Hello,

We sell servo kits online to small machine builders and need our own AC servo motor with a holding brake for vertical axes. We expect to sell 10,000 a year. Works cost should stay under 160 euros.

It must give 2.5 kW at 3000 rpm: 7.96 N m continuous and 26.5 N m peak, with 6000 rpm as top speed. Our drive runs from 380 V and gives 8.2 A continuous, 27.8 A peak. The shaft carries 686 N across at the middle of its key and 196 N along its axis, either way. Bearings should last 10,000 hours at that load and 3000 rpm.

With the power off, the brake must hold 8 N m. It gets 24 V, may draw 20 W, and must still release hot at 21.6 V. The drive expects absolute position, 17 bits a turn, and a count of turns kept by a battery in the cable.

It replaces motors already on machines. These sizes are fixed:
- flange 100 mm square, pilot 95 h7 and 5 mm high, four 9 mm holes on a 115 mm circle for M8 cap screws
- shaft 24 h6, ending 45 mm from the flange face, key 8 x 7 x 36, M8 thread in its end
- two MIL-DTL-5015 receptacles facing up: shell 18 with nine contacts, shell 10SL with seven

Behind the flange face there is 260 mm, and above the shaft's axis 110 mm without the cable plugs. Keep it under 8.5 kg; one person fits it, and we pay the freight. It works in coolant spray, IP67, in air up to 40 °C.

Parcels get dropped. The motor must survive 0.8 m in its carton. Most of our returns are encoder faults, so our returns desk should be able to change the encoder without taking out the shaft or brake.

The maker is an electric motor works. Its only stator winder is a needle winder working from inside the bore, and final assembly is by hand at bench presses.

Regards

---

**What the ratings ask for**

Rated power agrees with rated torque: 7.96 N m x 314 rad/s = 2.5 kW. Three cases size the motor: peak torque at 27.8 A, the side load on the shaft, and a vertical axis hanging on the brake. The flange sets the diameter, so torque has to come from length, and 260 mm must also hold the brake and encoder.

**A 90 mm core inside a 100 mm frame**

The heads of the M8 mounting screws need corner channels along the housing. At the flange the channel floor lies at 50.2 mm radius, 0.8 mm clear of a 13 mm head. With draft it is 49 mm at the rear. A 90 mm stator leaves a 4 mm wall there; a 94 mm one would leave 2 mm.

Ferrite magnets are cheaper, but have about a third of the flux. The core would grow from 90 mm to about 270 mm, more than the whole space. I use thirty N48SH neodymium magnets, on ten poles in three rows. Each row is turned 2° from the last to reduce cogging.

Separately wound teeth would pack more copper, but this maker's winder needs a whole ring. The sheet has twelve slots with 3 mm mouths, and a 2 mm lane stays free between coils for the needle. Each coil has 56 turns of 0.75 mm wire, two in series and two paths a phase. Over the enamel they need 56 x (0.82 mm)² = 38 mm² of the 39 mm² drawn, so a winding trial must show that they fit. With about 1.0 T in the gap, 112 turns x 0.933 x 2 x 1.0 T x 0.090 m x 0.0255 m x 104.7 rad/s = 50 V peak a phase, or 61 to 62 V between lines at 1000 rpm. That gives √3 x 0.59 V s x 8.2 A = 8.4 N m. At 27.8 A the iron saturates, and I estimate 26.6 N m.

**Heat, and a housing that lets go**

Each wire carries 4.1 A through 0.44 mm², or 9.3 A/mm². Epoxy potting takes this heat to the housing. I estimate 127 °C in the winding on a good mounting plate, against 155 °C for class F insulation.

The core is shrunk in with 0.08 mm interference. Aluminium grows faster than steel, so the grip is gone after 0.08 / (90 x 11e-6) = 81 K of warming. A 4 mm pin then takes the torque: 26.5 N m / 0.043 m = 616 N, or 49 MPa in shear.

**Shaft and bearings**

The bearing centres are 174.5 mm apart, and the side load acts 37.5 mm in front of the first. The front bearing sees 686 x 212 / 174.5 = 833 N, the rear one 147 N. An outward pull adds to the wave washer's 125 N, making 321 N along the axis. A 6205 lasts about 13,000 h under this; a 6005 would stay under 9,000 h. The 6205 is 52 mm across and the stator bore 51 mm, so it goes in from the flange side. It locates the shaft between a collar and a circlip. A 6204 floats at the rear.

The shaft is C45, turned and ground; the hardened track that the seal needs isn't in the model yet. At the circlip groove, 23.9 mm across, bending is 686 N x 30 mm / 1340 mm³ = 15 MPa. Even a notch factor of 4 makes that 60 MPa, against about 250 MPa of fatigue strength.

At 6000 rpm a magnet pulls outward with 0.0088 kg x 0.0225 m x 628² = 78 N. Spread over 12 x 30 mm, this puts about 18 MPa into the 0.3 mm aramid wrap, against over 1000 MPa that such a winding bears. The running gap outside the wrap is 0.5 mm.

**A brake that closes when the power fails**

Six springs clamp a friction disc between a sliding armature and a fixed plate; a coil pulls the armature off. Two faces give 2 x 0.35 x 522 N x 0.026 m = 9.5 N m. A single face would need 880 N of spring to hold 8 N m, above the 720 N that I estimate for the hot coil at 21.6 V.

The air gap is 0.15 mm. Spacers and armature are held to ±0.01 mm and the disc to ±0.02 mm, so it stays within 0.11 to 0.19 mm without shims. The disc floats on a square hub, keyed and bonded to the shaft.

**An encoder at the tail, outside the rear wall**

An optical disc would need a clean, finely aligned room, and costs more. A magnet on the shaft's end, 3 mm from the board that carries the sensor, suits the cost target. A brass holder keeps the magnet off the steel shaft, and a 0.6 mm steel cup round the board shields the sensor from stray field across the axis.

This also serves the returns desk. The encoder receptacle and cup come off with four screws each, then the shield and board. The leads hang in a service loop and unplug. The shaft, bearings and brake stay in place, but the new board must be taught the rotor's angle.

**Castings, mouldings and stampings for 10,000 a year**

The housing is A356 from a gravity die, with a riser to feed its thick corners, and 1 mm of stock on machined faces. In iron its estimated 1.1 kg would become 2.9 kg and break the mass limit. The rear casting, seal cap and power block are thinner and are pressure die-cast in A380.

The encoder cup and lid are moulded in PA6-GF30 with their screw holes formed, which saves painting and drilling. The 180 stator and 180 rotor sheets come from progressive dies. The brake hub and spacers are sintered near to size.

**Leads and water**

The power receptacle stands on a metal block, and four M3 screws run through both into the housing, so a knock doesn't load plastic. Six of its nine contacts are wired: three phases, earth and the brake pair. The phase leads drop through a window to a ring-shaped board on the coil ends. The brake pair runs on to a plug under the lid.

The shaft seal's open side faces out, so liquid presses the lip on. O-rings close the round joints and flat gaskets the square ones. The block's bare ledges land on a bare pad, which sets the gasket at 1.2 mm and earths the block.

**Putting it together at a bench press**

The housing is finished first, with its stator, potting, board and power receptacle. The rotor is built up on the shaft, and the brake and rear bearing in the rear casting. The shaft then stands on the anvil by its collar while a sleeve presses the rear bearing on. Next it stands on its tail, the housing comes down over the rotor on guides, and the front bearing is pressed on. No press force passes through the balls.

**Check against the request**

- Continuous torque and power: 8.4 N m at 8.2 A by calculation; to be tested.
- Peak torque: 26.6 N m estimated against 26.5. There is almost no margin, and drag can use it up: wider teeth with thinner wire, or a longer core with fewer turns, must be worked out, then tested.
- 6000 rpm: the wrap holds, but back EMF reaches about 370 V of the 380 V, so little torque is left. The buyer must still say what torque is needed there and whether the drive weakens the field. To be tested.
- Shaft loads and the bearings' fatigue life: met, about 13,000 h in the worse axial direction. Grease life in the hot rear bearing is still to be calculated.
- Brake holding: missed. It is 9.5 N m by calculation with friction of 0.35, but below 0.30 it falls short of 8 N m; the lining's friction is to be tested. A dry moulded lining can fall to 0.25, which leaves 2 x 0.25 x 522 N x 0.026 m = 6.8 N m, and a vertical axis could then drop on someone. Before release the springs must press with 700 N in all instead of 522 N, which holds 2 x 0.25 x 700 N x 0.026 m = 9.1 N m and allows for weak springs. The present coil's 720 N can't lift the armature against that with room for wear, so coil and iron must grow into the 30 mm of length still free, and release hot within 20 W and 8.5 kg. Still to be worked out are the springs' wire, the winding, the iron's sections and, with them, the places of the rear bearing and encoder. The model doesn't have these changes yet: it still shows the 522 N springs and the present coil and iron.
- Brake power: 24² / 33 Ω = 17.5 W with the present coil; the stronger one must still be checked against 20 W. Hot release at 21.6 V: to be tested.
- 17 bits and the turn count: the board is drawn without its chips, which must be chosen and then tested.
- Flange, shaft, receptacle shells and number of contacts: met in size; the fits h7 and h6 must still be added to the model. The contacts lie evenly on a circle round a middle one, and their pattern must still be matched to the cable plugs in use.
- Length behind the flange: met, 230 mm. Height above the axis: met, 96.2 mm.
- Mass: 7.5 to 7.7 kg estimated with the present brake, against 8.5 kg; to be summed again with the stronger one.
- IP67, heat at 40 °C and the 0.8 m drop: to be tested. The carton must be designed first.
- Encoder change: shaft and brake stay in, as asked; a way for the returns desk to teach the angle is still needed.
- Cost: not costed; needed before release, against 160 euros. The magnetic encoder, die castings, moulded covers and sintered brake pieces serve it.

Some weak spots stay open. I estimate that the present coil lifts the armature against the present springs over 0.24 mm at most, which leaves 0.05 mm for wear in the worst case, so this brake is for holding and not for routine stops. There is no winding temperature sensor; the drive must judge heat from current, and the buyer must confirm that it can. The encoder board sits behind the brake at an estimated 94 °C and needs 125 °C chips. The housing wall is only 2 mm where the rear spigot enters under the channels; its strength in a drop must be calculated. The power leads are soldered inside, so changing that receptacle is a workshop job.

design.py (build123d, millimetres) builds the pieces and their assembly, and ends with product, the parts list, where each made piece names the folder of its shop programs. Its other words: bodies: what moves as one, the first standing still; joins: how the copies of a body hold; joints: a tree, each at 0 in the pose drawn; after: joints that move first; flexible: thin and springy; stops: copies that meet at the end of a range; springs: their two ends; cables: drawn only; order: each copy with the way it comes from, and how far; show: about six seconds of the product at work; stands: false if it is held, hung or bolted down; mounted: what a wall, door or bench holds; in_place: wound, tied or threaded where it sits; yearly: how many are made in a year; spec: the ratings, loads, sizes and flows of such a product; drives: what moves each axis; tools: tool points with their payload; tolerances: datums, sizes and fits that matter, by piece. Part 1 of 2:

FILE: design.py
"""AC servo motor, 100 mm frame, 2.5 kW, with a spring-applied holding brake and a magnetic absolute encoder.

Pieces on the shaft's axis are built with z along it, toward the rear, and y up; names in _Z are stations behind the
flange face. Pieces that sit on top of the motor are built with z up.
"""
from collections import namedtuple
from math import atan2, cos, degrees, hypot, radians, sin, sqrt, tan

from build123d import *


# ---- Housing
FRAME = 100
FLANGE_T = 10
FLANGE_CORNER = 11
HOUSING_L = 145
FLAT_W = 60  # across a flat, at the rear end
CHANNEL_R = 49  # floor of the corner channels, at the rear end; at the flange it clears the heads of ISO 4762 M8 screws
CHANNEL_DRAFT = 0.5
CHANNEL_BLEND = 2
FLAT_BLEND = 1.2
MOUNT_PCD, MOUNT_HOLE = 115, 9
JACK_ANGLE, JACK_THREAD = 127, 4  # two jacking holes on a diagonal
PILOT_D, PILOT_H = 95, 5
CAP_RECESS_D = 71.5
FRONT_WALL_Z = 8
FRONT_BOSS_R, FRONT_BOSS_Z, FRONT_THROAT_R = 31, 22, 22.5
CORE_DRAFT = 0.6
REGISTER_D, REGISTER_DEPTH = 94, 6.5  # takes the rear casting's spigot
TIE_R, TIE_ANGLE, TIE_DEPTH = 51.7, 60.5, 10  # four M4 screws, one in a corner of each flat
DOWEL_D, DOWEL_L, DOWEL_DEPTH = 3, 8, 4.5  # clocks the rear casting
PAD_W, PAD_L, PAD_H, PAD_CORNER = 17.2, 32.6, 3, 3  # locates the power block
WINDOW_W, WINDOW_L, WINDOW_Z, WINDOW_CORNER = 12.8, 12, 129, 2.2  # way of the leads
EARTH_Z = 119
STOCK, HOUSING_STOCK = 0.5, 1  # on machined faces of pressure die castings, and of the gravity die casting
LEAD_IN = 0.5
EDGE_BREAK = 0.3  # on cut edges that a hand meets

# ---- Bearings and seals
Bearing = namedtuple("Bearing", "bore outside width inner_ring outer_ring")
FRONT_BEARING = Bearing(25, 52, 15, 33.6, 43.4)  # 6205
REAR_BEARING = Bearing(20, 47, 14, 28.6, 38.4)  # 6204
FRONT_BEARING_Z, REAR_BEARING_Z = 5, 180
BALL_R, RACE_DEPTH = 4, 0.8
BEARING_FIT, FLOAT_FIT = 0.01, 0.02  # k5 on the shaft; the rear outer ring slides
SEAL_D, SEAL_W = 40, 7  # DIN 3760 shaft seal 25 x 40 x 7
Gland = namedtuple("Gland", "cord width depth")
GLAND, CUP_GLAND = Gland(1.5, 2, 1.15), Gland(2.5, 3, 1.65)  # O-rings and their grooves, in metal and under the moulded cup
SLIP, CUP_SLIP = 0.06, 0.4  # play of a turned spigot, and in the moulded cup
CLIP_T, CLIP_GROOVE_D, CLIP_GROOVE_W = 1.2, 23.9, 1.3  # DIN 471, 25 x 1.2
WAVE_D, WAVE_BORE, WAVE_T, WAVES, WAVE_GAP, WAVE_PRELOAD = 46.4, 40, 0.5, 4, 2, 0.3

# ---- Seal cap
CAP_D, CAP_T, CAP_GAP = 71, 4.5, 0.25  # its flange stands off the housing, so that the screws clamp the bearing
CAP_PCD, CAP_SCREW_DEPTH, COUNTERSINK = 62, 7, 6.72
CAP_LIP_D, CAP_RELIEF_D, CAP_RELIEF_Z, CAP_GLAND_Z = 35, 45, 3.5, 1.3

# ---- Stator: 12 slots; 62 V at 1000 rpm, 8.4 N m at 8.2 A, 26.6 N m at 27.8 A
SLOTS = 12
STATOR_D, STATOR_BORE = 90, 51
SHRINK_FIT = 0.08
SHEET, SHEETS = 0.5, 180
STACK_Z, STACK_L = 31, SHEET * SHEETS
TOOTH_W, TOOTH_TIP_X, TOOTH_NECK_X, SLOT_FLOOR_X, SLOT_MOUTH = 8, 26.4, 27.6, 39, 3
LOCK_D, LOCK_L, LOCK_X, LOCK_Y, LOCK_Z = 4, 8, 11.5, 41.5, 116  # a pin under the power block keeps the stack from turning in a hot housing
PEG_X, PEG_D, PEG_L, PEG_HOLE = 39.6, 1.8, 2.4, 2
LINER_T = 0.25
LINER_CUFF, LINER_LIP = 2, 2.3  # creepage from wire to iron: the liner stands out of the stack, and folds under the teeth's tips
LINER_L = STACK_L + 2 * LINER_CUFF
SEPARATOR_T, SEPARATOR_W, SEPARATOR_L, SEPARATOR_R = 0.35, 11, STACK_L + 8, 34.3
COIL_X = (27.9, 38.6)  # each coil has 56 turns of 0.75 mm wire; two coils in series, two such paths a phase
COIL_WIRE, COIL_LEAD_X = 0.75, (31, 37)
NEEDLE_LANE = 2  # stays free between two coils, and between their cheeks, for the winder's flat needle
SEPARATOR_Y = (SEPARATOR_T - NEEDLE_LANE) / 2  # off the slot's middle: it lies on one coil's flank
SADDLE_T, CHEEK_T, CHEEK_H = 3.2, (1.3, 2), (6, 8.5)  # tooth insulator; inner and outer cheek
REBATE_H = LINER_CUFF + 0.2  # under the cheeks, which keep the liners in their slots
CHEEK_X = (COIL_X[0] - CHEEK_T[0], COIL_X[1])
POTTING_R = 42.7  # at the front end, in the unmachined bore
POTTING_PLAY = 0.2  # the resin wets the cheeks; it is drawn clear of them by their moulding tolerance
BOARD_T = 1.6
RING_BOARD_D, RING_BOARD_BORE = 88, 54
RING_BOARD_Z = STACK_Z + STACK_L + CHEEK_H[1]
COIL_HOLE, PHASE_HOLE, PHASE_Y, PHASE_PITCH = 1.1, 1.7, 35, 4.8

# ---- Rotor: 10 poles
POLES, ROWS, SKEW = 10, 3, 2
CORE_FLAT, CORE_BORE, NIB_H = 20.7, 30, 0.7
MAGNET_W, MAGNET_T, MAGNET_EDGE, MAGNET_L = 12, 4, 1.5, STACK_L / ROWS
WRAP_T = 0.3
BALANCE_D, BALANCE_T, BALANCE_CHAMFER = 48, 4, 0.4
CORE_FIT, KNURL_DEPTH = 0.06, 0.2  # sheets and rings are pressed onto a straight knurl

# ---- Shaft
SHAFT_D, SHAFT_OUT = 24, 45
COLLAR_D = 32
HUB_SEAT_D, HUB_Z, HUB_L, HUB_PLAY = 25, 133, 18, 0.03  # the sintered hub is keyed and bonded: a press fit would split it at the keyway
NECK_D, TAIL_D, TAIL_Z = 24.5, 14, 203
KEY_W, KEY_H, KEYWAY_DEPTH = 8, 7, 4  # DIN 6885
OUTPUT_KEY_L, OUTPUT_KEY_Z, HUB_KEY_L = 36, -25, 16
END_THREAD, END_THREAD_DEPTH = 8, 16
TAIL_THREAD, TAIL_THREAD_DEPTH = 6, 10
CENTRE_W = 0.6  # land of the 60 degree centres
KEYWAYS = ((SHAFT_D, OUTPUT_KEY_Z, OUTPUT_KEY_L), (HUB_SEAT_D, HUB_Z + HUB_L / 2, HUB_KEY_L))  # seat, middle, length

# ---- Rear casting, measured from its joint face
PLATE_T = 8
DRUM_R, DRUM_END, DRUM_DRAFT, DRUM_EDGE = 48.7, 40, 1, 1.2
FLUTE_R, FLUTE_BLEND = 5.2, 2.5
CUP_SEAT, CUP_SEAT_R, CUP_SEAT_BLEND = 43, 40, 3
SPIGOT_L, SPIGOT_GLAND_Z = 6, 2
CHAMBER_R, CHAMBER_END, BRAKE_FLOOR = 43.5, 31.5, 34
FLOOR_POCKET_R, FLOOR_POCKET_W, FLOOR_POCKET_DEPTH = 33, 10, 4.5
FLOOR_POCKETS = ((60, 60), (165, 45), (240, 16), (284, 16), (330, 45))  # start and arc
FLOOR_GROOVE_R = (27, 31.5)  # joins the pockets, inside the screws
BOSS_D, BOSS_END, BOSS_GLAND_Z, BOSS_BORE = 59, 55.5, 2.5, 26  # pilot of the encoder cup
REAR_SEAT_END = REAR_BEARING_Z + REAR_BEARING.width + WAVE_GAP - HOUSING_L
LID_Z, LID_SEAT = 167.5, 54.5
LID_WINDOW_W, LID_WINDOW_L, LID_WINDOW_CORNER, LID_SCREW_DEPTH = 14, 15, 3, 6.5

BRAKE_D, BRAKE_BORE, BRAKE_L = 80, 27, 22
BRAKE_PCD = 70
SPRING_ANGLE, SPACER_ANGLE, FIXING_ANGLE = 0, 90, 30
GROOVE_D, GROOVE_DEPTH = (42, 60), 17.5  # the coil has 800 turns of 0.3 mm wire, 33 ohms
BOBBIN_WALL, BOBBIN_L, BOBBIN_BLEND = 1, 16.5, 0.6
BOBBIN_TUBE_R, BRAKE_COIL_R = GROOVE_D[0] / 2 + BOBBIN_WALL + 0.2, GROOVE_D[1] / 2 - 0.7
GATE_FLAT_X = BRAKE_COIL_R  # a flat on the bobbin's flanges keeps the gate's vestige off the brake body
SPRINGS, SPRING_D, SPRING_WIRE, SPRING_COILS, SPRING_L, SPRING_FREE, SPRING_POCKET = 6, 6.5, 1.2, 8, 16, 21, 7
AIR_GAP = 0.15
GROUND_BAND, FACED_BAND = 0.01, 0.02  # plus or minus, on the spacers, armature and disc that set the gap
ARMATURE_T, ARMATURE_BORE = 4.8, 30
DISC_D, DISC_T, DISC_PLAY = 61, 6, 0.3
FIXED_T, FIXED_BORE = 3.8, 44
SPACER_D, SPACER_BORE, SPACER_L = 7.2, 4.2, AIR_GAP + ARMATURE_T + DISC_T
GUIDE_W, SPACER_SCREW_DEPTH = SPACER_D + 0.4, 6.5
FIXING_BORE, FIXING_SEAT, FIXING_DEPTH = 6.5, 7, 6
HUB_AF, HUB_CORNER = 34, 7
BRAKE_LEAD_D, BRAKE_LEAD_AT, SLEEVE_D, SLEEVE_BORE, SLEEVE_L = 4.1, 14, 4, 3, 10.5
BRAKE_Z = HOUSING_L + BRAKE_FLOOR - BRAKE_L
DISC_Z = BRAKE_Z - SPACER_L
BRAKE_PLUG_W, BRAKE_PLUG_T, BRAKE_SOCKET_H, BRAKE_SOCKET_Y, BRAKE_PITCH = 8, 5, 5, 46.5, 2.5

# ---- Encoder
ENCODER_Z = HOUSING_L + BOSS_END
HOLDER_AF, HOLDER_H, HOLDER_STUD, HOLDER_NOSE_D, HOLDER_RELIEF_D, HOLDER_RELIEF_W = 12, 8, 8, 10, 4.6, 2
TARGET_D, TARGET_T, GLUE_GAP = 6, 3, 0.05
CARRIER_D, CARRIER_WALL, CARRIER_H, CARRIER_PILOT_H = 50, 2, 13.5, 2
POST_R, POST_D, POST_H, POST_ANGLE = 18, 7, 20, 30
BOARD_SCREW_R, BOARD_SCREW_ANGLE, BOARD_BOSS_D, BOARD_PILOT, BOARD_HOLE = 21.5, 0, 5, 1.7, 2.4
ENCODER_BOARD_D = CARRIER_D - 0.4
PLUG_NOTCH_W = 16
SHIELD_T, SHIELD_BORE, SHIELD_H, SHIELD_CORNER = 0.6, 50.6, 15, 2
SOCKET_W, SOCKET_L, SOCKET_H, SOCKET_Y, SIGNAL_PITCH = 12, 4, 4.3, 20.5, 1.25  # JST GH, 7 poles
SHIELD_NOTCH_W, SHIELD_NOTCH_Z = 9, CARRIER_H - POST_H

# ---- Encoder cup, measured from its seat
CUP_Z = HOUSING_L + CUP_SEAT
CUP_FLANGE_R, CUP_FLANGE_T = 39.5, 12
CUP_ROOT_R, CUP_END_R, CUP_L, CUP_EDGE = 32, 29.5, 42, 3
CUP_WALL = 2.5
CUP_SCREW_R, CUP_SCREW_DEPTH = 35.5, 5
DIMPLE_D = 2.5
TOWER_W, TOWER_TOP, TOWER_CORNER, TOWER_DRAFT = 25, 48.5, 2.5, 1
TOWER_AT = CUP_L - TOWER_W / 2
INSERT_D, INSERT_L = 4, 4

# ---- Power block, lid and label
BLOCK_Z, BLOCK_W, BLOCK_H, BLOCK_CORNER, BLOCK_DRAFT = 121, 39, 21.3, 4, 3
BLOCK_ROOF, BLOCK_ROOM, BLOCK_BOSS_R = 3, 29, 3.5
GASKET_T, GASKET_SET = 1.5, 1.2  # free and squeezed
BLOCK_GASKET_W, BLOCK_GASKET_HOLE = 38.8, 3.2
LID_W, LID_CORNER, LID_SHOULDER, LID_H, LID_TOP_W, LID_PITCH = 27, 1.5, 4.5, 7.5, 22.5, 21.5
LID_NOTCH = (7.6, 2.6)  # half the land between two screw recesses, and the cut across their corner
LID_WALL, LID_GASKET_W = 1.8, 3.1
LABEL_L, LABEL_H, LABEL_T, LABEL_Z, LABEL_Y = 38, 19, 0.15, 73, -5

# ---- Receptacles
Shell = namedtuple("Shell", "flange corner thick pitch thread lead high nose bore rear rear_l")
POWER = Shell(35, 3.5, 3.2, 27, 28.6, 1.41, 20, 3, 24.2, 24, 5)  # MIL-DTL-5015 shell 18, 1-1/8-18 UNEF
SIGNAL = Shell(24.5, 3, 1.7, 18.3, 15.9, 1.06, 6.5, 0.6, 13, 13, 4)  # MIL-DTL-5015 shell 10SL, 5/8-24 UNEF
POWER_PIN, POWER_PINS_R, POWER_TIP, POWER_TAIL = 2.4, 7.5, 20.2, 9
SIGNAL_PIN, SIGNAL_PINS_R, SIGNAL_TIP, SIGNAL_TAIL = 1, 3.4, 6.4, 7
FLANGE_GASKET_T, FLANGE_GASKET_SET = 0.6, 0.5
POWER_Y = FRAME / 2 + GASKET_SET + BLOCK_H + FLANGE_GASKET_SET
SIGNAL_Y = TOWER_TOP + FLANGE_GASKET_SET
BLOCK_SCREW_DEPTH = 4.6

PITCH = {2.5: 0.45, 3: 0.5, 4: 0.7, 6: 1, 8: 1.25}
TAP_DRILL = {2.5: 2.05, 3: 2.5, 4: 3.3, 6: 5, 8: 6.8}
CLEAR = {2.5: 2.9, 3: 3.4, 4: 4.5}
UP = (Align.CENTER, Align.CENTER, Align.MIN)
DOWN = (Align.CENTER, Align.CENTER, Align.MAX)


def slope(degrees):
    return tan(radians(degrees))


def polar(r, angle):
    return r * cos(radians(angle)), r * sin(radians(angle))


def circle_of(r, count, start=0):
    return [polar(r, start + 360 * i / count) for i in range(count)]


def square_of(pitch):
    return circle_of(pitch / sqrt(2), 4, 45)


DOWEL_PLACE = polar(TIE_R, 90 - TIE_ANGLE)
SPRING_PLACES = circle_of(BRAKE_PCD / 2, SPRINGS, SPRING_ANGLE)
SPACER_PLACES = circle_of(BRAKE_PCD / 2, 3, SPACER_ANGLE)
FIXING_PLACES = circle_of(BRAKE_PCD / 2, 3, FIXING_ANGLE)
POSTS = circle_of(POST_R, 3, POST_ANGLE)
BOARD_SCREWS = circle_of(BOARD_SCREW_R, 2, BOARD_SCREW_ANGLE)


def outline(*corners, plane=Plane.XY):
    """A closed outline; a third number rounds that corner."""
    with BuildSketch(plane) as shape:
        with BuildLine():
            Polyline(*[c[:2] for c in corners], close=True)
        make_face()
        for c in corners:
            if len(c) > 2:
                fillet(shape.vertices().sort_by_distance((c[0], c[1], 0))[0], c[2])
    return shape.sketch


def profile(*corners):
    """Half section (radius, z) of a round piece."""
    return outline(*corners, plane=Plane.XZ)


def upright(y, z=0):
    """The level y above the axis, looking up, with its origin at the station z."""
    return Plane((0, y, z), x_dir=(1, 0, 0), z_dir=(0, 1, 0))


def drafted(sketch, amount, angle):
    """The sketch extruded, its sides leaning in by the angle."""
    base = Plane(sketch.faces()[0])
    with BuildPart() as prism:
        extrude(sketch, amount)
        sides = [f for f in prism.faces() if abs(f.normal_at().dot(base.z_dir)) < 0.5]
        draft(sides, base, angle if amount > 0 else -angle)
    return prism.part


def drill_depth(thread, depth):
    return depth + 1.6 * PITCH[thread]


def drilled(d, depth):
    """The room of a blind hole that runs down from the origin and ends in a 140 degree point."""
    with BuildPart() as hole:
        revolve(profile((0, 0), (d / 2, 0), (d / 2, -depth), (0, -depth - d / 2 * slope(20))), Axis.Z)
    return hole.part


def tapped(thread, depth):
    """The room of a blind tapped hole that runs down from the origin."""
    with BuildPart() as hole:
        add(drilled(TAP_DRILL[thread], drill_depth(thread, depth)))
        Cylinder(thread / 2, depth, align=DOWN)
    return hole.part


def gland(d, z, size=GLAND):
    """Corners of an O-ring groove that starts at z on a spigot of diameter d."""
    return (d / 2, z), (d / 2 - size.depth, z), (d / 2 - size.depth, z + size.width), (d / 2, z + size.width)


# ================================================================ castings

def channels(z):
    """The four corner channels, cut out of the frame's square."""
    with BuildSketch(Plane.XY.offset(z)) as cut:
        with GridLocations(FRAME, FRAME, 2, 2):
            Rectangle(FRAME - FLAT_W, FRAME - FLAT_W)
        Circle(CHANNEL_R, mode=Mode.SUBTRACT)
        fillet([v for v in cut.vertices() if hypot(v.X, v.Y) < CHANNEL_R + 1], CHANNEL_BLEND)
    return cut.sketch


def stator_room():
    """The room that the long core leaves in the housing, round the front bearing's boss."""
    rear, register_z = HOUSING_L + HOUSING_STOCK, HOUSING_L - REGISTER_DEPTH + HOUSING_STOCK
    register_r, bore_r = REGISTER_D / 2 - HOUSING_STOCK, STATOR_D / 2 - HOUSING_STOCK
    return profile((0, rear), (register_r, rear), (register_r - 0.4, register_z), (bore_r, register_z),
                   (bore_r - (register_z - FRONT_WALL_Z) * slope(CORE_DRAFT), FRONT_WALL_Z, 3),
                   (FRONT_BOSS_R + 0.7, FRONT_WALL_Z, 3), (FRONT_BOSS_R, FRONT_BOSS_Z, 1), (0, FRONT_BOSS_Z))


def housing_casting():
    """The housing as it leaves the die."""
    stock = HOUSING_STOCK
    rear, nose, seat_end = HOUSING_L + stock, -PILOT_H - stock, FRONT_BEARING_Z + FRONT_BEARING.width - stock
    recess_r, seat_r = CAP_RECESS_D / 2 - stock, FRONT_BEARING.outside / 2 - stock
    with BuildPart() as casting:
        with BuildSketch(Plane.XY.offset(-stock)):
            RectangleRounded(FRAME, FRAME, FLANGE_CORNER)
        extrude(amount=rear + stock)
        extrude(channels(rear), FLANGE_T - rear, taper=CHANNEL_DRAFT, mode=Mode.SUBTRACT)
        fillet([e for e in casting.edges() if e.length > FRAME and max(abs(e.center().X), abs(e.center().Y)) > FRAME / 2 - 0.01], FLAT_BLEND)
        with BuildSketch(Plane.XY.offset(-stock)):
            Circle(PILOT_D / 2 + stock + 0.2)
        extrude(amount=-PILOT_H, taper=2)
        with BuildSketch(upright(FRAME / 2, BLOCK_Z)):
            RectangleRounded(PAD_W, PAD_L, PAD_CORNER)
        extrude(amount=PAD_H, taper=2)
        revolve(stator_room(), Axis.Z, mode=Mode.SUBTRACT)
        # cap recess and bearing seat, cored from the front
        revolve(profile((0, nose), (recess_r, nose), (recess_r - 0.3, -stock, 1.5), (seat_r, -stock), (seat_r - 0.7, seat_end), (FRONT_THROAT_R + 0.2, seat_end),
                        (FRONT_THROAT_R, FRONT_BOSS_Z), (0, FRONT_BOSS_Z)), Axis.Z, mode=Mode.SUBTRACT)
        with BuildSketch(upright(FRAME / 2 + PAD_H, WINDOW_Z)):
            RectangleRounded(WINDOW_W, WINDOW_L, WINDOW_CORNER)
        extrude(amount=-12, taper=1.5, mode=Mode.SUBTRACT)
    return casting.part


def make_housing():
    seat_r, bore_r, register_r = FRONT_BEARING.outside / 2, STATOR_D / 2, REGISTER_D / 2
    seat_end, register_z = FRONT_BEARING_Z + FRONT_BEARING.width, HOUSING_L - REGISTER_DEPTH
    with BuildPart() as housing:
        add(housing_casting())
        # flange face, pilot, cap recess and bearing seat
        revolve(profile((0, -PILOT_H - 2), (FRAME, -PILOT_H - 2), (FRAME, 0), (PILOT_D / 2, 0), (PILOT_D / 2, LEAD_IN - PILOT_H),
                        (PILOT_D / 2 - LEAD_IN, -PILOT_H), (CAP_RECESS_D / 2 + EDGE_BREAK, -PILOT_H), (CAP_RECESS_D / 2, EDGE_BREAK - PILOT_H),
                        (CAP_RECESS_D / 2, 0), (seat_r + LEAD_IN, 0), (seat_r, 1), (seat_r, seat_end), (0, seat_end)), Axis.Z, mode=Mode.SUBTRACT)
        # rear face, register and stator seat
        revolve(profile((0, HOUSING_L + 2), (FRAME, HOUSING_L + 2), (FRAME, HOUSING_L), (register_r + LEAD_IN, HOUSING_L),
                        (register_r, HOUSING_L - LEAD_IN), (register_r, register_z), (bore_r + LEAD_IN, register_z),
                        (bore_r, register_z - LEAD_IN), (bore_r, STACK_Z), (0, STACK_Z)), Axis.Z, mode=Mode.SUBTRACT)
        with Locations(*circle_of(MOUNT_PCD / 2, 4, 45)):
            Cylinder(MOUNT_HOLE / 2, FLANGE_T, align=UP, mode=Mode.SUBTRACT)
        with Locations(*circle_of(MOUNT_PCD / 2, 2, JACK_ANGLE)):
            Cylinder(JACK_THREAD / 2, FLANGE_T, align=UP, mode=Mode.SUBTRACT)
        # the flange's outline and the mouths of its holes are broken
        flange_face = housing.faces().filter_by_position(Axis.Z, -0.01, 0.01).sort_by(SortBy.AREA)[-1]
        chamfer([e for e in flange_face.edges() if e.length < FRAME], EDGE_BREAK)
        with Locations(*circle_of(CAP_PCD / 2, 4)):
            add(tapped(3, CAP_SCREW_DEPTH), rotation=(180, 0, 0), mode=Mode.SUBTRACT)
        with Locations(Plane.XY.offset(HOUSING_L)):
            with Locations(*circle_of(TIE_R, 4, TIE_ANGLE)):
                add(tapped(4, TIE_DEPTH), mode=Mode.SUBTRACT)
            with Locations(DOWEL_PLACE):
                add(drilled(DOWEL_D - 0.2, DOWEL_DEPTH + 0.6), mode=Mode.SUBTRACT)
                Cylinder((DOWEL_D - 0.01) / 2, DOWEL_DEPTH, align=DOWN, mode=Mode.SUBTRACT)
        with Locations(upright(FRAME / 2, BLOCK_Z)):
            with Locations(*square_of(POWER.pitch)):
                add(tapped(3, BLOCK_SCREW_DEPTH), mode=Mode.SUBTRACT)
            with Locations((LOCK_X, BLOCK_Z - LOCK_Z)):
                Cylinder((LOCK_D - 0.01) / 2, FRAME / 2 - LOCK_Y, align=DOWN, mode=Mode.SUBTRACT)
        with Locations(upright(FRAME / 2 + PAD_H, EARTH_Z)):
            Cylinder(4 / 2, 10, align=DOWN, mode=Mode.SUBTRACT)
    return housing.part


def brake_room():
    """The brake chamber and the rear bearing's seat, as cored."""
    seat_r, nose, floor, seat_end, end = REAR_BEARING.outside / 2, -SPIGOT_L - STOCK, BRAKE_FLOOR - STOCK, REAR_SEAT_END - STOCK, BOSS_END + STOCK
    return profile((0, nose), (CHAMBER_R, nose), (CHAMBER_R - 1, CHAMBER_END, 1), (BRAKE_D / 2 - 0.3, CHAMBER_END), (BRAKE_D / 2 - 0.5, floor),
                   (seat_r - 0.3, floor), (seat_r - 1, seat_end), (BOSS_BORE / 2 - 0.3, seat_end), (BOSS_BORE / 2 - 0.7, end), (0, end))


def rear_casting():
    """The rear casting as it leaves the die."""
    end, floor = BOSS_END + STOCK, BRAKE_FLOOR - STOCK
    with BuildPart() as casting:
        with BuildSketch(Plane.XY.offset(-STOCK)) as plate:
            Rectangle(FRAME, FRAME)
            add(channels(0), mode=Mode.SUBTRACT)
            fillet([v for v in plate.vertices() if max(abs(v.X), abs(v.Y)) > FRAME / 2 - 0.01], FLAT_BLEND)
        extrude(amount=PLATE_T + STOCK, taper=DRUM_DRAFT)
        # drum, fluted to let a key reach the corner screws
        with BuildSketch(Plane.XY.offset(PLATE_T), mode=Mode.PRIVATE) as drum:
            with Locations(Rot(0, 0, TIE_ANGLE)):
                Circle(DRUM_R)
            with Locations(*circle_of(TIE_R, 4, TIE_ANGLE), *circle_of(TIE_R, 4, -TIE_ANGLE)):
                Circle(FLUTE_R, mode=Mode.SUBTRACT)
            fillet([v for v in drum.vertices() if hypot(v.X, v.Y) > DRUM_R - 0.01], FLUTE_BLEND)
        add(drafted(drum.sketch, DRUM_END - PLATE_T, DRUM_DRAFT))
        fillet(casting.faces().sort_by(Axis.Z)[-1].edges(), DRUM_EDGE)
        # seat and pilot of the encoder cup
        revolve(profile((0, DRUM_END - 1), (CUP_SEAT_R + 4, DRUM_END - 1), (CUP_SEAT_R + 4, DRUM_END), (CUP_SEAT_R + 0.4, DRUM_END, CUP_SEAT_BLEND),
                        (CUP_SEAT_R, CUP_SEAT + STOCK), (BOSS_D / 2 + 0.7, CUP_SEAT + STOCK), (BOSS_D / 2 + 0.3, end), (0, end)), Axis.Z)
        with BuildSketch(Plane.XY.offset(-STOCK)):
            Circle(REGISTER_D / 2 + STOCK)
        extrude(amount=-SPIGOT_L, taper=2)
        # seat of the lid
        with BuildSketch(upright(LID_SEAT - 9, LID_Z - HOUSING_L - 0.75)):
            RectangleRounded(LID_W + 0.4, LID_W + 1.9, LID_CORNER)
        extrude(amount=9, taper=1.5)
        revolve(brake_room(), Axis.Z, mode=Mode.SUBTRACT)
        with BuildSketch(Plane.XY.offset(floor)):
            for start, arc in FLOOR_POCKETS:
                SlotArc(CenterArc((0, 0), FLOOR_POCKET_R, start, arc), FLOOR_POCKET_W)
        extrude(amount=FLOOR_POCKET_DEPTH + STOCK, taper=5, mode=Mode.SUBTRACT)
        inner, outer, bottom = *FLOOR_GROOVE_R, BRAKE_FLOOR + FLOOR_POCKET_DEPTH
        revolve(profile((inner, floor), (outer, floor), (outer - 0.5, bottom), (inner + 0.5, bottom)), Axis.Z, mode=Mode.SUBTRACT)
        with BuildSketch(upright(LID_SEAT, LID_Z - HOUSING_L)):
            RectangleRounded(LID_WINDOW_W, LID_WINDOW_L, LID_WINDOW_CORNER)
        extrude(amount=-14, taper=2, mode=Mode.SUBTRACT)
    return casting.part


def make_rear_casting():
    spigot_r, boss_r, seat_r, brake_r = (REGISTER_D - SLIP) / 2, BOSS_D / 2, (REAR_BEARING.outside + FLOAT_FIT) / 2, (BRAKE_D + SLIP) / 2
    with BuildPart() as rear:
        add(rear_casting())
        # joint face and spigot
        revolve(profile((0, -SPIGOT_L - 1), (0, -SPIGOT_L), (spigot_r - LEAD_IN, -SPIGOT_L), (spigot_r, LEAD_IN - SPIGOT_L),
                        *gland(2 * spigot_r, -SPIGOT_GLAND_Z - GLAND.width), (spigot_r, 0), (FRAME, 0), (FRAME, -SPIGOT_L - 1)), Axis.Z, mode=Mode.SUBTRACT)
        # brake register, bearing seat and encoder register
        revolve(profile((0, CHAMBER_END), (brake_r + LEAD_IN, CHAMBER_END), (brake_r, CHAMBER_END + LEAD_IN), (brake_r, BRAKE_FLOOR),
                        (seat_r + LEAD_IN, BRAKE_FLOOR), (seat_r, BRAKE_FLOOR + LEAD_IN), (seat_r, REAR_SEAT_END), (BOSS_BORE / 2, REAR_SEAT_END),
                        (BOSS_BORE / 2, BOSS_END + 1), (0, BOSS_END + 1)), Axis.Z, mode=Mode.SUBTRACT)
        # seat and pilot of the cup; the seat's rim is broken
        revolve(profile((0, BOSS_END + 1), (CUP_SEAT_R + 1, BOSS_END + 1), (CUP_SEAT_R + 1, CUP_SEAT - EDGE_BREAK - 1),
                        (CUP_SEAT_R - EDGE_BREAK, CUP_SEAT), (boss_r, CUP_SEAT),
                        *gland(BOSS_D, CUP_SEAT + BOSS_GLAND_Z, CUP_GLAND), (boss_r, BOSS_END - 1), (boss_r - 1, BOSS_END), (0, BOSS_END)), Axis.Z, mode=Mode.SUBTRACT)
        with Locations(*circle_of(TIE_R, 4, TIE_ANGLE)):
            Cylinder(CLEAR[4] / 2, PLATE_T, align=UP, mode=Mode.SUBTRACT)
        with Locations(DOWEL_PLACE):
            add(drilled(DOWEL_D + 0.1, DOWEL_DEPTH), rotation=(180, 0, 0), mode=Mode.SUBTRACT)
        with Locations(*[(x, y, BRAKE_FLOOR) for x, y in FIXING_PLACES]):
            add(tapped(3, FIXING_DEPTH), rotation=(180, 0, 0), mode=Mode.SUBTRACT)
        with Locations(*[(x, y, CUP_SEAT) for x, y in circle_of(CUP_SCREW_R, 4, 45)]):
            add(tapped(3, CUP_SCREW_DEPTH), mode=Mode.SUBTRACT)
        with Locations(*[(x, y, BOSS_END) for x, y in POSTS]):
            Cylinder(3 / 2, BOSS_END - REAR_SEAT_END, align=DOWN, mode=Mode.SUBTRACT)
        with Locations(upright(LID_SEAT, LID_Z - HOUSING_L)):
            with Locations(*square_of(LID_PITCH)):
                add(tapped(2.5, LID_SCREW_DEPTH), mode=Mode.SUBTRACT)
    return rear.part


def seal_cap_casting():
    front, shoulder, end = -CAP_T - STOCK, STOCK - CAP_GAP, FRONT_BEARING_Z + STOCK
    spigot_r, lip_z = FRONT_BEARING.outside / 2, SEAL_W - CAP_T - STOCK
    with BuildPart() as casting:
        revolve(profile((SEAL_D / 2 - 0.3, front), (CAP_D / 2 + 0.3, front), (CAP_D / 2 + STOCK, shoulder), (spigot_r + 0.6, shoulder), (spigot_r + 0.3, end),
                        (CAP_RELIEF_D / 2 - 0.3, end), (CAP_RELIEF_D / 2 - 0.5, CAP_RELIEF_Z + STOCK), (CAP_LIP_D / 2 - 0.5, CAP_RELIEF_Z + STOCK),
                        (CAP_LIP_D / 2 - 0.3, lip_z), (SEAL_D / 2 - 0.8, lip_z)), Axis.Z)
    return casting.part


def make_seal_cap():
    spigot_d, lip_z = FRONT_BEARING.outside - SLIP, SEAL_W - CAP_T
    with BuildPart() as cap:
        revolve(profile((SEAL_D / 2, LEAD_IN - CAP_T), (SEAL_D / 2 + LEAD_IN, -CAP_T), (CAP_D / 2, -CAP_T), (CAP_D / 2, -CAP_GAP), (spigot_d / 2, -CAP_GAP),
                        *gland(spigot_d, CAP_GLAND_Z), (spigot_d / 2, FRONT_BEARING_Z - LEAD_IN), (spigot_d / 2 - LEAD_IN, FRONT_BEARING_Z),
                        (CAP_RELIEF_D / 2, FRONT_BEARING_Z), (CAP_RELIEF_D / 2, CAP_RELIEF_Z), (CAP_LIP_D / 2, CAP_RELIEF_Z), (CAP_LIP_D / 2, lip_z),
                        (SEAL_D / 2, lip_z)), Axis.Z)
        with Locations(Plane.YX.offset(CAP_T)):
            with PolarLocations(CAP_PCD / 2, 4):
                CounterSinkHole(CLEAR[3] / 2, COUNTERSINK / 2, counter_sink_angle=90)
    return cap.part


def cross_room(plane, wide, arm, column_r, corner_r):
    """A square room whose corners are filled by four screw columns."""
    with BuildSketch(plane) as room:
        Rectangle(wide, arm)
        Rectangle(arm, wide)
        fillet([v for v in room.vertices() if hypot(v.X, v.Y) < wide / 2], column_r)
        fillet([v for v in room.vertices() if max(abs(v.X), abs(v.Y)) > wide / 2 - 0.01], corner_r)
    return room.sketch


def make_power_block():
    with BuildPart() as block:
        with BuildSketch():
            RectangleRounded(BLOCK_W, BLOCK_W, BLOCK_CORNER)
        extrude(amount=BLOCK_H, taper=BLOCK_DRAFT)
        add(drafted(cross_room(Plane.XY, BLOCK_ROOM, PAD_W + 0.4, BLOCK_BOSS_R, 2), BLOCK_H - BLOCK_ROOF, 2.5), mode=Mode.SUBTRACT)
        with BuildSketch():  # two bare ledges land on the housing's bare pad: they earth the block and set the gasket's squeeze
            RectangleRounded(PAD_W + 0.6, PAD_L + 0.6, PAD_CORNER)
        extrude(amount=PAD_H - GASKET_SET, taper=2, mode=Mode.SUBTRACT)
        with Locations((0, 0, BLOCK_H - BLOCK_ROOF)):
            Cone(POWER.rear / 2 + 0.5, POWER.rear / 2 + 0.2, BLOCK_ROOF, align=UP, mode=Mode.SUBTRACT)
        with Locations(*square_of(POWER.pitch)):
            Cone(CLEAR[3] / 2 + 0.75, CLEAR[3] / 2, BLOCK_H, align=UP, mode=Mode.SUBTRACT)
    return block.part


# ================================================================ mouldings and gaskets

def cup_room():
    mouth_r, end = (BOSS_D + CUP_SLIP) / 2, CUP_L - CUP_WALL
    return profile((0, 0), (mouth_r + 0.15 + LEAD_IN, 0), (mouth_r + 0.15, 1), (mouth_r, CUP_FLANGE_T), (CUP_END_R - CUP_WALL + 0.25, end, 1), (0, end))


def make_encoder_cup():
    foot = CUP_END_R - 8
    lean = (TOWER_TOP - foot) * slope(TOWER_DRAFT)
    with BuildPart() as cup:
        revolve(profile((0, 0), (CUP_FLANGE_R + 0.2, 0), (CUP_FLANGE_R - 0.1, CUP_FLANGE_T, 0.6), (CUP_ROOT_R, CUP_FLANGE_T, 0.5),
                        (CUP_END_R, CUP_L, CUP_EDGE), (0, CUP_L)), Axis.Z)
        # the tower's rear face runs flush into the cup's end
        with BuildSketch(upright(foot, TOWER_AT - lean / 2)):
            RectangleRounded(TOWER_W + 2 * lean, TOWER_W + lean, TOWER_CORNER)
        with BuildSketch(upright(TOWER_TOP, TOWER_AT)):
            RectangleRounded(TOWER_W, TOWER_W, TOWER_CORNER)
        loft(ruled=True)
        revolve(cup_room(), Axis.Z, mode=Mode.SUBTRACT)
        extrude(cross_room(upright(TOWER_TOP, TOWER_AT), TOWER_W - 2 * CUP_WALL, SIGNAL.pitch - INSERT_D - 3, 3, 1), foot - TOWER_TOP, taper=TOWER_DRAFT, mode=Mode.SUBTRACT)
        # the flange is cored out between its screws
        with BuildSketch():
            with PolarLocations(0, 4):
                SlotArc(CenterArc((0, 0), (CUP_ROOT_R + CUP_FLANGE_R - 2) / 2, -35.5, 71), 4.8)
        extrude(amount=CUP_FLANGE_T - CUP_WALL, taper=1.5, mode=Mode.SUBTRACT)
        with Locations(*circle_of(CUP_SCREW_R, 4, 45)):
            Cone(CLEAR[3] / 2 + 0.15, CLEAR[3] / 2, CUP_FLANGE_T, align=UP, mode=Mode.SUBTRACT)
        with Locations(upright(TOWER_TOP, TOWER_AT)):
            with Locations(*square_of(SIGNAL.pitch)):
                Cylinder(INSERT_D / 2, INSERT_L + 0.5, align=DOWN, mode=Mode.SUBTRACT)
                Cone(1.5, 1.7, 17, align=DOWN, mode=Mode.SUBTRACT)
        with Locations((0, 0, CUP_L)):  # gate dimple
            Cone(DIMPLE_D / 2 - 0.5, DIMPLE_D / 2, 0.6, align=DOWN, mode=Mode.SUBTRACT)
    return cup.part


def make_lid():
    land, corner = LID_NOTCH
    with BuildPart() as lid:
        with BuildSketch():
            RectangleRounded(LID_W, LID_W, LID_CORNER)
        extrude(amount=LID_SHOULDER + 0.8, taper=1)
        with BuildSketch(Plane.XY.offset(LID_SHOULDER + 0.8)):
            Rectangle(LID_W - 0.6, LID_W - 0.6)
        with BuildSketch(Plane.XY.offset(LID_H)):
            Rectangle(LID_TOP_W, LID_TOP_W)
        loft()
        # a recess for the screw at each corner
        with BuildSketch(Plane.XY.offset(LID_H)):
            with PolarLocations(0, 4):
                Polygon((land + corner, land), (LID_W, land), (LID_W, LID_W), (land, LID_W), (land, land + corner), align=None)
        extrude(amount=LID_SHOULDER - LID_H, taper=3, mode=Mode.SUBTRACT)
        with BuildSketch():
            RectangleRounded(LID_WINDOW_W + 2 * LID_GASKET_W + 0.6, LID_WINDOW_L + 2 * LID_GASKET_W + 0.6, LID_WINDOW_CORNER + LID_GASKET_W + 0.3)
        extrude(amount=GASKET_SET, mode=Mode.SUBTRACT)
        with BuildSketch():
            RectangleRounded(LID_WINDOW_W + 1, LID_WINDOW_L + 1, 3.5)
        extrude(amount=LID_H - LID_WALL, taper=2, mode=Mode.SUBTRACT)
        with Locations(*square_of(LID_PITCH)):
            Cone(CLEAR[2.5] / 2, CLEAR[2.5] / 2 - 0.08, LID_SHOULDER, align=UP, mode=Mode.SUBTRACT)
    return lid.part


def make_lid_gasket():
    with BuildPart() as gasket:
        with BuildSketch():
            RectangleRounded(LID_WINDOW_W + 2 * LID_GASKET_W, LID_WINDOW_L + 2 * LID_GASKET_W, LID_WINDOW_CORNER + LID_GASKET_W)
            RectangleRounded(LID_WINDOW_W, LID_WINDOW_L, LID_WINDOW_CORNER, mode=Mode.SUBTRACT)
        extrude(amount=GASKET_T)
    return gasket.part


def make_block_gasket():
    with BuildPart() as gasket:
        with BuildSketch():
            RectangleRounded(BLOCK_GASKET_W, BLOCK_GASKET_W, BLOCK_CORNER)
            RectangleRounded(PAD_W, PAD_L, PAD_CORNER, mode=Mode.SUBTRACT)
            with Locations(*square_of(POWER.pitch)):
                Circle(BLOCK_GASKET_HOLE / 2, mode=Mode.SUBTRACT)
        extrude(amount=GASKET_T)
    return gasket.part


def label_outline():
    x, y = LABEL_L / 2, LABEL_H / 2
    return [(-x, -y, 0.5), (x - 2, -y), (x, 2 - y), (x, y, 0.5), (-x, y, 0.5)]


def make_label():
    with BuildPart() as label:
        extrude(outline(*label_outline()), LABEL_T)
    return label.part


# ================================================================ stator

def slot_side(inset=0.0):
    """One flank of the slot beside the tooth that lies along x, from the tooth's tip to the middle of the slot's floor."""
    half, floor = 180 / SLOTS, SLOT_FLOOR_X - inset
    return [(TOOTH_NECK_X, TOOTH_W / 2 + inset), (floor, TOOTH_W / 2 + inset), (floor, floor * slope(half))]


def off_slot(x, gap):
    """The y at x of a line that runs gap short of the slot's middle."""
    return x * slope(180 / SLOTS) - gap / cos(radians(180 / SLOTS))


def across_slot(points):
    """The same points on the slot's other flank."""
    c, s = polar(1, 360 / SLOTS)
    return [(x * c + y * s, x * s - y * c) for x, y in reversed(points)]


def slot_outline():
    flank = [(x, off_slot(x, SLOT_MOUTH / 2)) for x in (STATOR_BORE / 2 - 2, TOOTH_TIP_X)] + slot_side()
    corners = flank + across_slot(flank[:-1])
    return [(*c, 0.4) if i in (3, 5) else c for i, c in enumerate(corners)]


def lock_notch():
    """The notch for the stator pin, behind a tooth; the sheet lies half a slot turned in the housing."""
    half, (c, s) = LOCK_D / 2 + 0.03, polar(1, -180 / SLOTS)
    corners = [(LOCK_X + side * half, y) for side, y in ((-1, LOCK_Y - 0.3), (1, LOCK_Y - 0.3), (1, STATOR_D / 2), (-1, STATOR_D / 2))]
    return [(x * c - y * s, x * s + y * c, 0.3) for x, y in corners]


def make_stator_lamination():
    slot, notch = outline(*slot_outline()), outline(*lock_notch())
    with BuildPart() as lamination:
        with BuildSketch():
            Circle((STATOR_D + SHRINK_FIT) / 2)
            Circle(STATOR_BORE / 2, mode=Mode.SUBTRACT)
            with PolarLocations(0, SLOTS):
                add(slot, mode=Mode.SUBTRACT)
            with PolarLocations(PEG_X, SLOTS):
                Circle(PEG_HOLE / 2, mode=Mode.SUBTRACT)
            add(notch, mode=Mode.SUBTRACT)
        extrude(amount=SHEET)
    return lamination.part


LINER_FOLD = degrees(atan2(off_slot(TOOTH_TIP_X, SLOT_MOUTH / 2) - TOOTH_W / 2, TOOTH_NECK_X - TOOTH_TIP_X))


def liner_side(inset=0.0):
    """Half of the liner, from the edge of its lip to the middle of the slot's floor."""
    (x, y), *rest = slot_side(inset)
    mitre = inset * slope(LINER_FOLD / 2)
    run, rise = polar(LINER_LIP - mitre, LINER_FOLD)
    return [(x + mitre - run, y + rise), (x + mitre, y), *rest]


def make_slot_liner():
    outer, inner = liner_side(), liner_side(LINER_T)
    outer = [outer[0], *[(x, y, 2 * LINER_T) for x, y in outer[1:] + across_slot(outer[1:-1])], *across_slot(outer[:1])]
    inner = [inner[0], *[(x, y, LINER_T) for x, y in inner[1:] + across_slot(inner[1:-1])], *across_slot(inner[:1])]
    with BuildPart() as liner:
        extrude(outline(*outer, *reversed(inner)), LINER_L, dir=(0, 0, 1))
    return liner.part


def make_phase_separator():
    with BuildPart() as separator:
        with BuildSketch():
            RectangleRounded(SEPARATOR_W, SEPARATOR_L, 1)
        extrude(amount=SEPARATOR_T)
    return separator.part


def make_tooth_insulator():
    """Sits on one end of a tooth: a saddle for the wire between two cheeks, and a peg. The liners' cuffs lap the saddle and the outer cheek's foot."""
    half, crown, nose, back = TOOTH_W / 2, SADDLE_T - REBATE_H, CHEEK_X[0] + 0.2, CHEEK_X[1] + CHEEK_T[1]
    flank = [(half - LEAD_IN, 0), (half, LEAD_IN), (half, SADDLE_T, crown)]
    foot = [(SLOT_FLOOR_X + LEAD_IN, 0), (back, 0), (back, REBATE_H), (SLOT_FLOOR_X, REBATE_H), (SLOT_FLOOR_X, LEAD_IN)]
    with BuildPart() as insulator:
        extrude(outline(*flank, *[(-y, *rest) for y, *rest in reversed(flank)], plane=Plane.YZ.offset(nose)), PEG_X - nose)
        extrude(outline(*foot, plane=Plane.XZ), off_slot(CHEEK_X[1], NEEDLE_LANE / 2) - LEAD_IN, both=True)
        for x, thick, high in zip(CHEEK_X, CHEEK_T, CHEEK_H):
            with BuildSketch(Plane.XY.offset(REBATE_H)):
                with Locations((x + thick / 2, 0)):
                    RectangleRounded(thick, 2 * off_slot(x, NEEDLE_LANE / 2), 0.4)
            extrude(amount=high - REBATE_H, taper=1)
        with Locations((PEG_X, 0)):
            Cone(PEG_D / 2 - 0.2, PEG_D / 2, PEG_L, align=DOWN)
    return insulator.part


def winding():
    """The outside of a coil, which fills its half of both slots up to the needle's lane."""
    half = TOOTH_W / 2 + LINER_T
    with BuildPart() as body:
        for x in COIL_X:
            build = off_slot(x, NEEDLE_LANE / 2) - half
            with BuildSketch(Plane.YZ.offset(x)):
                RectangleRounded(2 * (half + build), STACK_L + 2 * (SADDLE_T + build), build + 1.2)
        loft(ruled=True)
    return body.part


def make_coil():
    half, length = TOOTH_W / 2 + LINER_T, STACK_L + 2 * SADDLE_T
    with BuildPart() as coil:
        add(winding())
        with BuildSketch(Plane.YZ):
            RectangleRounded(2 * half, length, 1.2)
        extrude(amount=STATOR_D, mode=Mode.SUBTRACT)
        with Locations(*[(x, 0, length / 2 + 1) for x in COIL_LEAD_X]):  # start and finish
            Cylinder(COIL_WIRE / 2, CHEEK_H[1] + BOARD_T - SADDLE_T, align=UP)
    return coil.part


TOOTH_ANGLES = [180 / SLOTS + 360 / SLOTS * i for i in range(SLOTS)]
PHASE_X = (-PHASE_PITCH, 0, PHASE_PITCH)


def make_potting():
    """Resin, cast round a mandrel in the housing: it buries both coil ends and fills the slots' mouths and lanes."""
    bore_r, half, end = STATOR_BORE / 2, TOOTH_W / 2 + LINER_T, STACK_L / 2
    top, separator_r = end + CHEEK_H[1], SEPARATOR_R - SEPARATOR_W / 2
    flank = [*slot_outline()[:2], liner_side(LINER_T)[1], (COIL_X[0], half), *[(x, off_slot(x, NEEDLE_LANE / 2)) for x in COIL_X]]
    mouth, liner = outline(*flank, *across_slot(flank)), make_slot_liner()
    with BuildPart() as tooth:  # the room that a coil, its cheeks and its leads take
        add(winding())
        for x, thick, high in zip(CHEEK_X, CHEEK_T, CHEEK_H):
            with Locations(*[(x + thick / 2, 0, side * (end + high / 2)) for side in (1, -1)]):
                Box(thick + POTTING_PLAY, 2 * off_slot(x, NEEDLE_LANE / 2) + POTTING_PLAY, high + POTTING_PLAY)
        with Locations(*[(x, 0) for x in COIL_LEAD_X]):
            Cylinder(COIL_WIRE / 2, top, align=UP)
    with BuildPart() as potting:
        for r, z in ((POTTING_R, -top), (STATOR_D / 2, end)):
            with BuildSketch(Plane.XY.offset(z)):
                Circle(r)
            extrude(amount=CHEEK_H[1])
        with BuildSketch(Plane.XY.offset(-end)):
            with PolarLocations(0, SLOTS):
                add(mouth)
        extrude(amount=STACK_L)
        with PolarLocations(0, SLOTS):
            add(tooth.part, mode=Mode.SUBTRACT)
            with Locations((0, 0, -LINER_L / 2)):
                add(liner, mode=Mode.SUBTRACT)
        with PolarLocations(separator_r, SLOTS, 180 / SLOTS):
            with Locations((0, SEPARATOR_Y)):
                Box(SEPARATOR_W, SEPARATOR_T + 0.1, SEPARATOR_L, align=(Align.MIN, Align.CENTER, Align.CENTER), mode=Mode.SUBTRACT)
        Cylinder(bore_r, 2 * top, mode=Mode.SUBTRACT)
    return potting.part


def make_connection_board():
    with BuildPart() as board:
        with BuildSketch():
            Circle(RING_BOARD_D / 2)
            Circle(RING_BOARD_BORE / 2, mode=Mode.SUBTRACT)
            with Locations(*[polar(x, a) for a in TOOTH_ANGLES for x in COIL_LEAD_X]):
                Circle(COIL_HOLE / 2, mode=Mode.SUBTRACT)
            with Locations(*[(x, PHASE_Y) for x in PHASE_X]):
                Circle(PHASE_HOLE / 2, mode=Mode.SUBTRACT)
        extrude(amount=BOARD_T)
    return board.part


# ================================================================ rotor

def shaft_steps():
    """Each step's lead-in lies on the side away from the collar."""
    Step = namedtuple("Step", "d start end lead_in")
    collar_z, core_z, tail_z = FRONT_BEARING_Z + FRONT_BEARING.width, STACK_Z - BALANCE_T, REAR_BEARING_Z + REAR_BEARING.width
    return [Step(SHAFT_D, -SHAFT_OUT, -PILOT_H, 1), Step(FRONT_BEARING.bore + BEARING_FIT, -PILOT_H, collar_z, 0.3), Step(COLLAR_D, collar_z, core_z, 0),
            Step(CORE_BORE + CORE_FIT, core_z, HUB_Z, LEAD_IN), Step(HUB_SEAT_D - HUB_PLAY, HUB_Z, HUB_Z + HUB_L, 0.2),
            Step(NECK_D, HUB_Z + HUB_L, REAR_BEARING_Z, 0), Step(REAR_BEARING.bore + BEARING_FIT, REAR_BEARING_Z, tail_z, LEAD_IN),
            Step(TAIL_D, tail_z, TAIL_Z, LEAD_IN)]


def make_shaft():
    steps = shaft_steps()
    with BuildPart() as shaft:
        revolve(profile((0, -SHAFT_OUT), *[(step.d / 2, z) for step in steps for z in (step.start, step.end)], (0, TAIL_Z)), Axis.Z)
        for d, start, end, lead_in in steps:
            if lead_in:
                rims = shaft.edges().filter_by(GeomType.CIRCLE).filter_by(lambda e: abs(e.radius - d / 2) < 0.001)
                chamfer(rims.sort_by(Axis.Z)[0 if start < 0 else -1], lead_in)
        with Locations((0, 0, FRONT_BEARING_Z - CLIP_GROOVE_W)):
            add(make_tube(COLLAR_D, CLIP_GROOVE_D, CLIP_GROOVE_W), mode=Mode.SUBTRACT)
        for d, middle, length in KEYWAYS:
            with BuildSketch(upright(d / 2 - KEYWAY_DEPTH, middle)):
                SlotOverall(length, KEY_W, rotation=90)
            extrude(amount=KEY_H, mode=Mode.SUBTRACT)
        for end, thread, depth in ((Plane.YX.offset(SHAFT_OUT), END_THREAD, END_THREAD_DEPTH), (Plane.XY.offset(TAIL_Z), TAIL_THREAD, TAIL_THREAD_DEPTH)):
            with Locations(end):
                add(tapped(thread, depth), mode=Mode.SUBTRACT)
                Cone(thread / 2, thread / 2 + CENTRE_W, CENTRE_W / slope(30), align=DOWN, mode=Mode.SUBTRACT)
    return shaft.part


def rotor_outline():
    """Ten flats for the magnets, with a nib between each two."""
    seat = MAGNET_W / 2 + 0.05
    pole = ((CORE_FLAT + NIB_H, -seat), (CORE_FLAT, -seat), (CORE_FLAT, seat), (CORE_FLAT + NIB_H, seat))
    return [(x * c - y * s, x * s + y * c) for c, s in circle_of(1, POLES) for x, y in pole]


def make_rotor_lamination():
    with BuildPart() as lamination:
        with BuildSketch():
            Polygon(*rotor_outline(), align=None)
            Circle(CORE_BORE / 2, mode=Mode.SUBTRACT)
        extrude(amount=SHEET)
    return lamination.part


def make_magnet():
    with BuildPart() as magnet:
        with BuildSketch():
            with BuildLine():
                Polyline((MAGNET_EDGE, MAGNET_W / 2), (0, MAGNET_W / 2), (0, -MAGNET_W / 2), (MAGNET_EDGE, -MAGNET_W / 2))
                ThreePointArc((MAGNET_EDGE, -MAGNET_W / 2), (MAGNET_T, 0), (MAGNET_EDGE, MAGNET_W / 2))
            make_face()
        extrude(amount=MAGNET_L)
    return magnet.part


def make_tube(outside, bore, length, lead_in=0.0):
    with BuildPart() as tube:
        with BuildSketch():
            Circle(outside / 2)
            Circle(bore / 2, mode=Mode.SUBTRACT)
        extrude(amount=length)
        if lead_in:
            chamfer(tube.edges().filter_by(GeomType.CIRCLE), lead_in)
    return tube.part


def make_rotor_wrap():
    return make_tube(2 * (CORE_FLAT + MAGNET_T + WRAP_T), 2 * (CORE_FLAT + MAGNET_T), STACK_L)


def make_balance_ring():
    return make_tube(BALANCE_D, CORE_BORE, BALANCE_T, BALANCE_CHAMFER)


def make_key(length):
    with BuildPart() as key:
        with BuildSketch():
            SlotOverall(length, KEY_W, rotation=90)
        extrude(amount=KEY_H)
        chamfer(key.faces().sort_by(Axis.Z)[-1].edges(), 0.3)
    return key.part

# ================================================================ brake

def make_brake_body():
    r, bore = BRAKE_D / 2, BRAKE_BORE / 2
    with BuildPart() as body:
        revolve(profile((bore, 0), (GROOVE_D[0] / 2, 0), (GROOVE_D[0] / 2, GROOVE_DEPTH), (GROOVE_D[1] / 2, GROOVE_DEPTH), (GROOVE_D[1] / 2, 0), (r, 0),
                        (r, BRAKE_L - LEAD_IN), (r - LEAD_IN, BRAKE_L), (bore + 1, BRAKE_L), (bore, BRAKE_L - 1)), Axis.Z)
        with Locations(*SPRING_PLACES):
            Cylinder(SPRING_POCKET / 2, SPRING_L - AIR_GAP, align=UP, mode=Mode.SUBTRACT)
        with Locations(*SPACER_PLACES):
            add(tapped(4, SPACER_SCREW_DEPTH), rotation=(180, 0, 0), mode=Mode.SUBTRACT)
        with Locations(*FIXING_PLACES):
            Cylinder(FIXING_BORE / 2, FIXING_SEAT, align=UP, mode=Mode.SUBTRACT)
            Hole(CLEAR[3] / 2)
        with Locations(upright(r, BRAKE_LEAD_AT)):
            Cylinder(BRAKE_LEAD_D / 2, r - GROOVE_D[1] / 2 + 1, align=DOWN, mode=Mode.SUBTRACT)
    return body.part


def make_brake_bobbin():
    bore, rim, mouth = GROOVE_D[0] / 2 + 0.1, GROOVE_D[1] / 2 - 0.2, BOBBIN_BLEND + BOBBIN_WALL
    with BuildPart() as bobbin:
        revolve(profile((bore + 0.15, 0, mouth), (rim, 0), (rim, BOBBIN_WALL), (BOBBIN_TUBE_R, BOBBIN_WALL + 0.15, BOBBIN_BLEND),
                        (BOBBIN_TUBE_R, BOBBIN_L - BOBBIN_WALL - 0.15, BOBBIN_BLEND), (rim, BOBBIN_L - BOBBIN_WALL), (rim, BOBBIN_L), (bore, BOBBIN_L, mouth)), Axis.Z)
        split(bisect_by=Plane.YZ.offset(GATE_FLAT_X), keep=Keep.BOTTOM)
    return bobbin.part


def make_brake_coil():
    length = BOBBIN_L - 2 * BOBBIN_WALL - 0.3
    with BuildPart() as coil:
        revolve(profile((BOBBIN_TUBE_R, 0, BOBBIN_BLEND), (BRAKE_COIL_R, 0), (BRAKE_COIL_R, length), (BOBBIN_TUBE_R, length, BOBBIN_BLEND)), Axis.Z)
    return coil.part


def make_brake_spring():
    return make_tube(SPRING_D, SPRING_D - 2 * SPRING_WIRE, SPRING_L)


def rim_notches(width, angle):
    """Three notches that open from the bolt circle to the rim."""
    with BuildSketch() as notches:
        with PolarLocations(BRAKE_PCD / 2 + 5, 3, angle):
            SlotCenterToCenter(10, width)
    return notches.sketch


def make_armature():
    with BuildPart() as armature:
        with BuildSketch():
            Circle(BRAKE_D / 2)
            Circle(ARMATURE_BORE / 2, mode=Mode.SUBTRACT)
            add(rim_notches(GUIDE_W, SPACER_ANGLE), mode=Mode.SUBTRACT)
            add(rim_notches(FIXING_BORE, FIXING_ANGLE), mode=Mode.SUBTRACT)
        extrude(amount=ARMATURE_T)
    return armature.part


def make_brake_plate():
    with BuildPart() as plate:
        with BuildSketch():
            Circle(BRAKE_D / 2)
            Circle(FIXED_BORE / 2, mode=Mode.SUBTRACT)
            add(rim_notches(FIXING_BORE, FIXING_ANGLE), mode=Mode.SUBTRACT)
        extrude(amount=FIXED_T)
        with Locations(*SPACER_PLACES):
            Hole(CLEAR[4] / 2)
    return plate.part


def make_friction_disc(stock=0.0):
    """stock: on each face, as moulded."""
    thick = DISC_T + 2 * stock
    with BuildPart() as disc:
        with BuildSketch(Plane.XY.offset(-stock)):
            Circle(DISC_D / 2)
        extrude(amount=thick, taper=1)
        with BuildSketch(Plane.XY.offset(-stock)):
            RectangleRounded(HUB_AF + DISC_PLAY + 0.1, HUB_AF + DISC_PLAY + 0.1, HUB_CORNER, rotation=45)
        extrude(amount=thick, taper=0.6, mode=Mode.SUBTRACT)
    return disc.part


def make_brake_spacer():
    return make_tube(SPACER_D, SPACER_BORE, SPACER_L)


def hub_bore(bore):
    with BuildSketch() as section:
        Circle(bore / 2)
        Rectangle(KEY_W + 0.02, HUB_SEAT_D / 2 + KEY_H - KEYWAY_DEPTH + 0.3, align=(Align.CENTER, Align.MIN))
    return section.sketch


def make_brake_hub(bore=HUB_SEAT_D):
    with BuildPart() as hub:
        with BuildSketch():
            RectangleRounded(HUB_AF, HUB_AF, HUB_CORNER, rotation=45)
        extrude(amount=HUB_L - LEAD_IN)
        with BuildSketch(Plane.XY.offset(HUB_L - LEAD_IN)):  # lead-in for the disc, with a land for the punch
            RectangleRounded(HUB_AF - 0.4, HUB_AF - 0.4, HUB_CORNER - 0.2, rotation=45)
        extrude(amount=LEAD_IN, taper=45)
        extrude(hub_bore(bore), HUB_L, mode=Mode.SUBTRACT)
    return hub.part


# ================================================================ encoder

def make_magnet_holder():
    with BuildPart() as holder:
        with BuildSketch():
            RegularPolygon(HOLDER_AF / 2, 6, major_radius=False)
        extrude(amount=HOLDER_H - TARGET_T)
        stud, neck = TAIL_THREAD / 2, HOLDER_RELIEF_D / 2
        revolve(profile((0, -HOLDER_STUD), (stud - 0.7, -HOLDER_STUD), (stud, 0.7 - HOLDER_STUD), (stud, -HOLDER_RELIEF_W), (neck, -HOLDER_RELIEF_W),
                        (neck, 0), (0, 0)), Axis.Z)
        with Locations((0, 0, HOLDER_H - TARGET_T)):
            add(make_tube(HOLDER_NOSE_D, TARGET_D + GLUE_GAP, TARGET_T))
    return holder.part
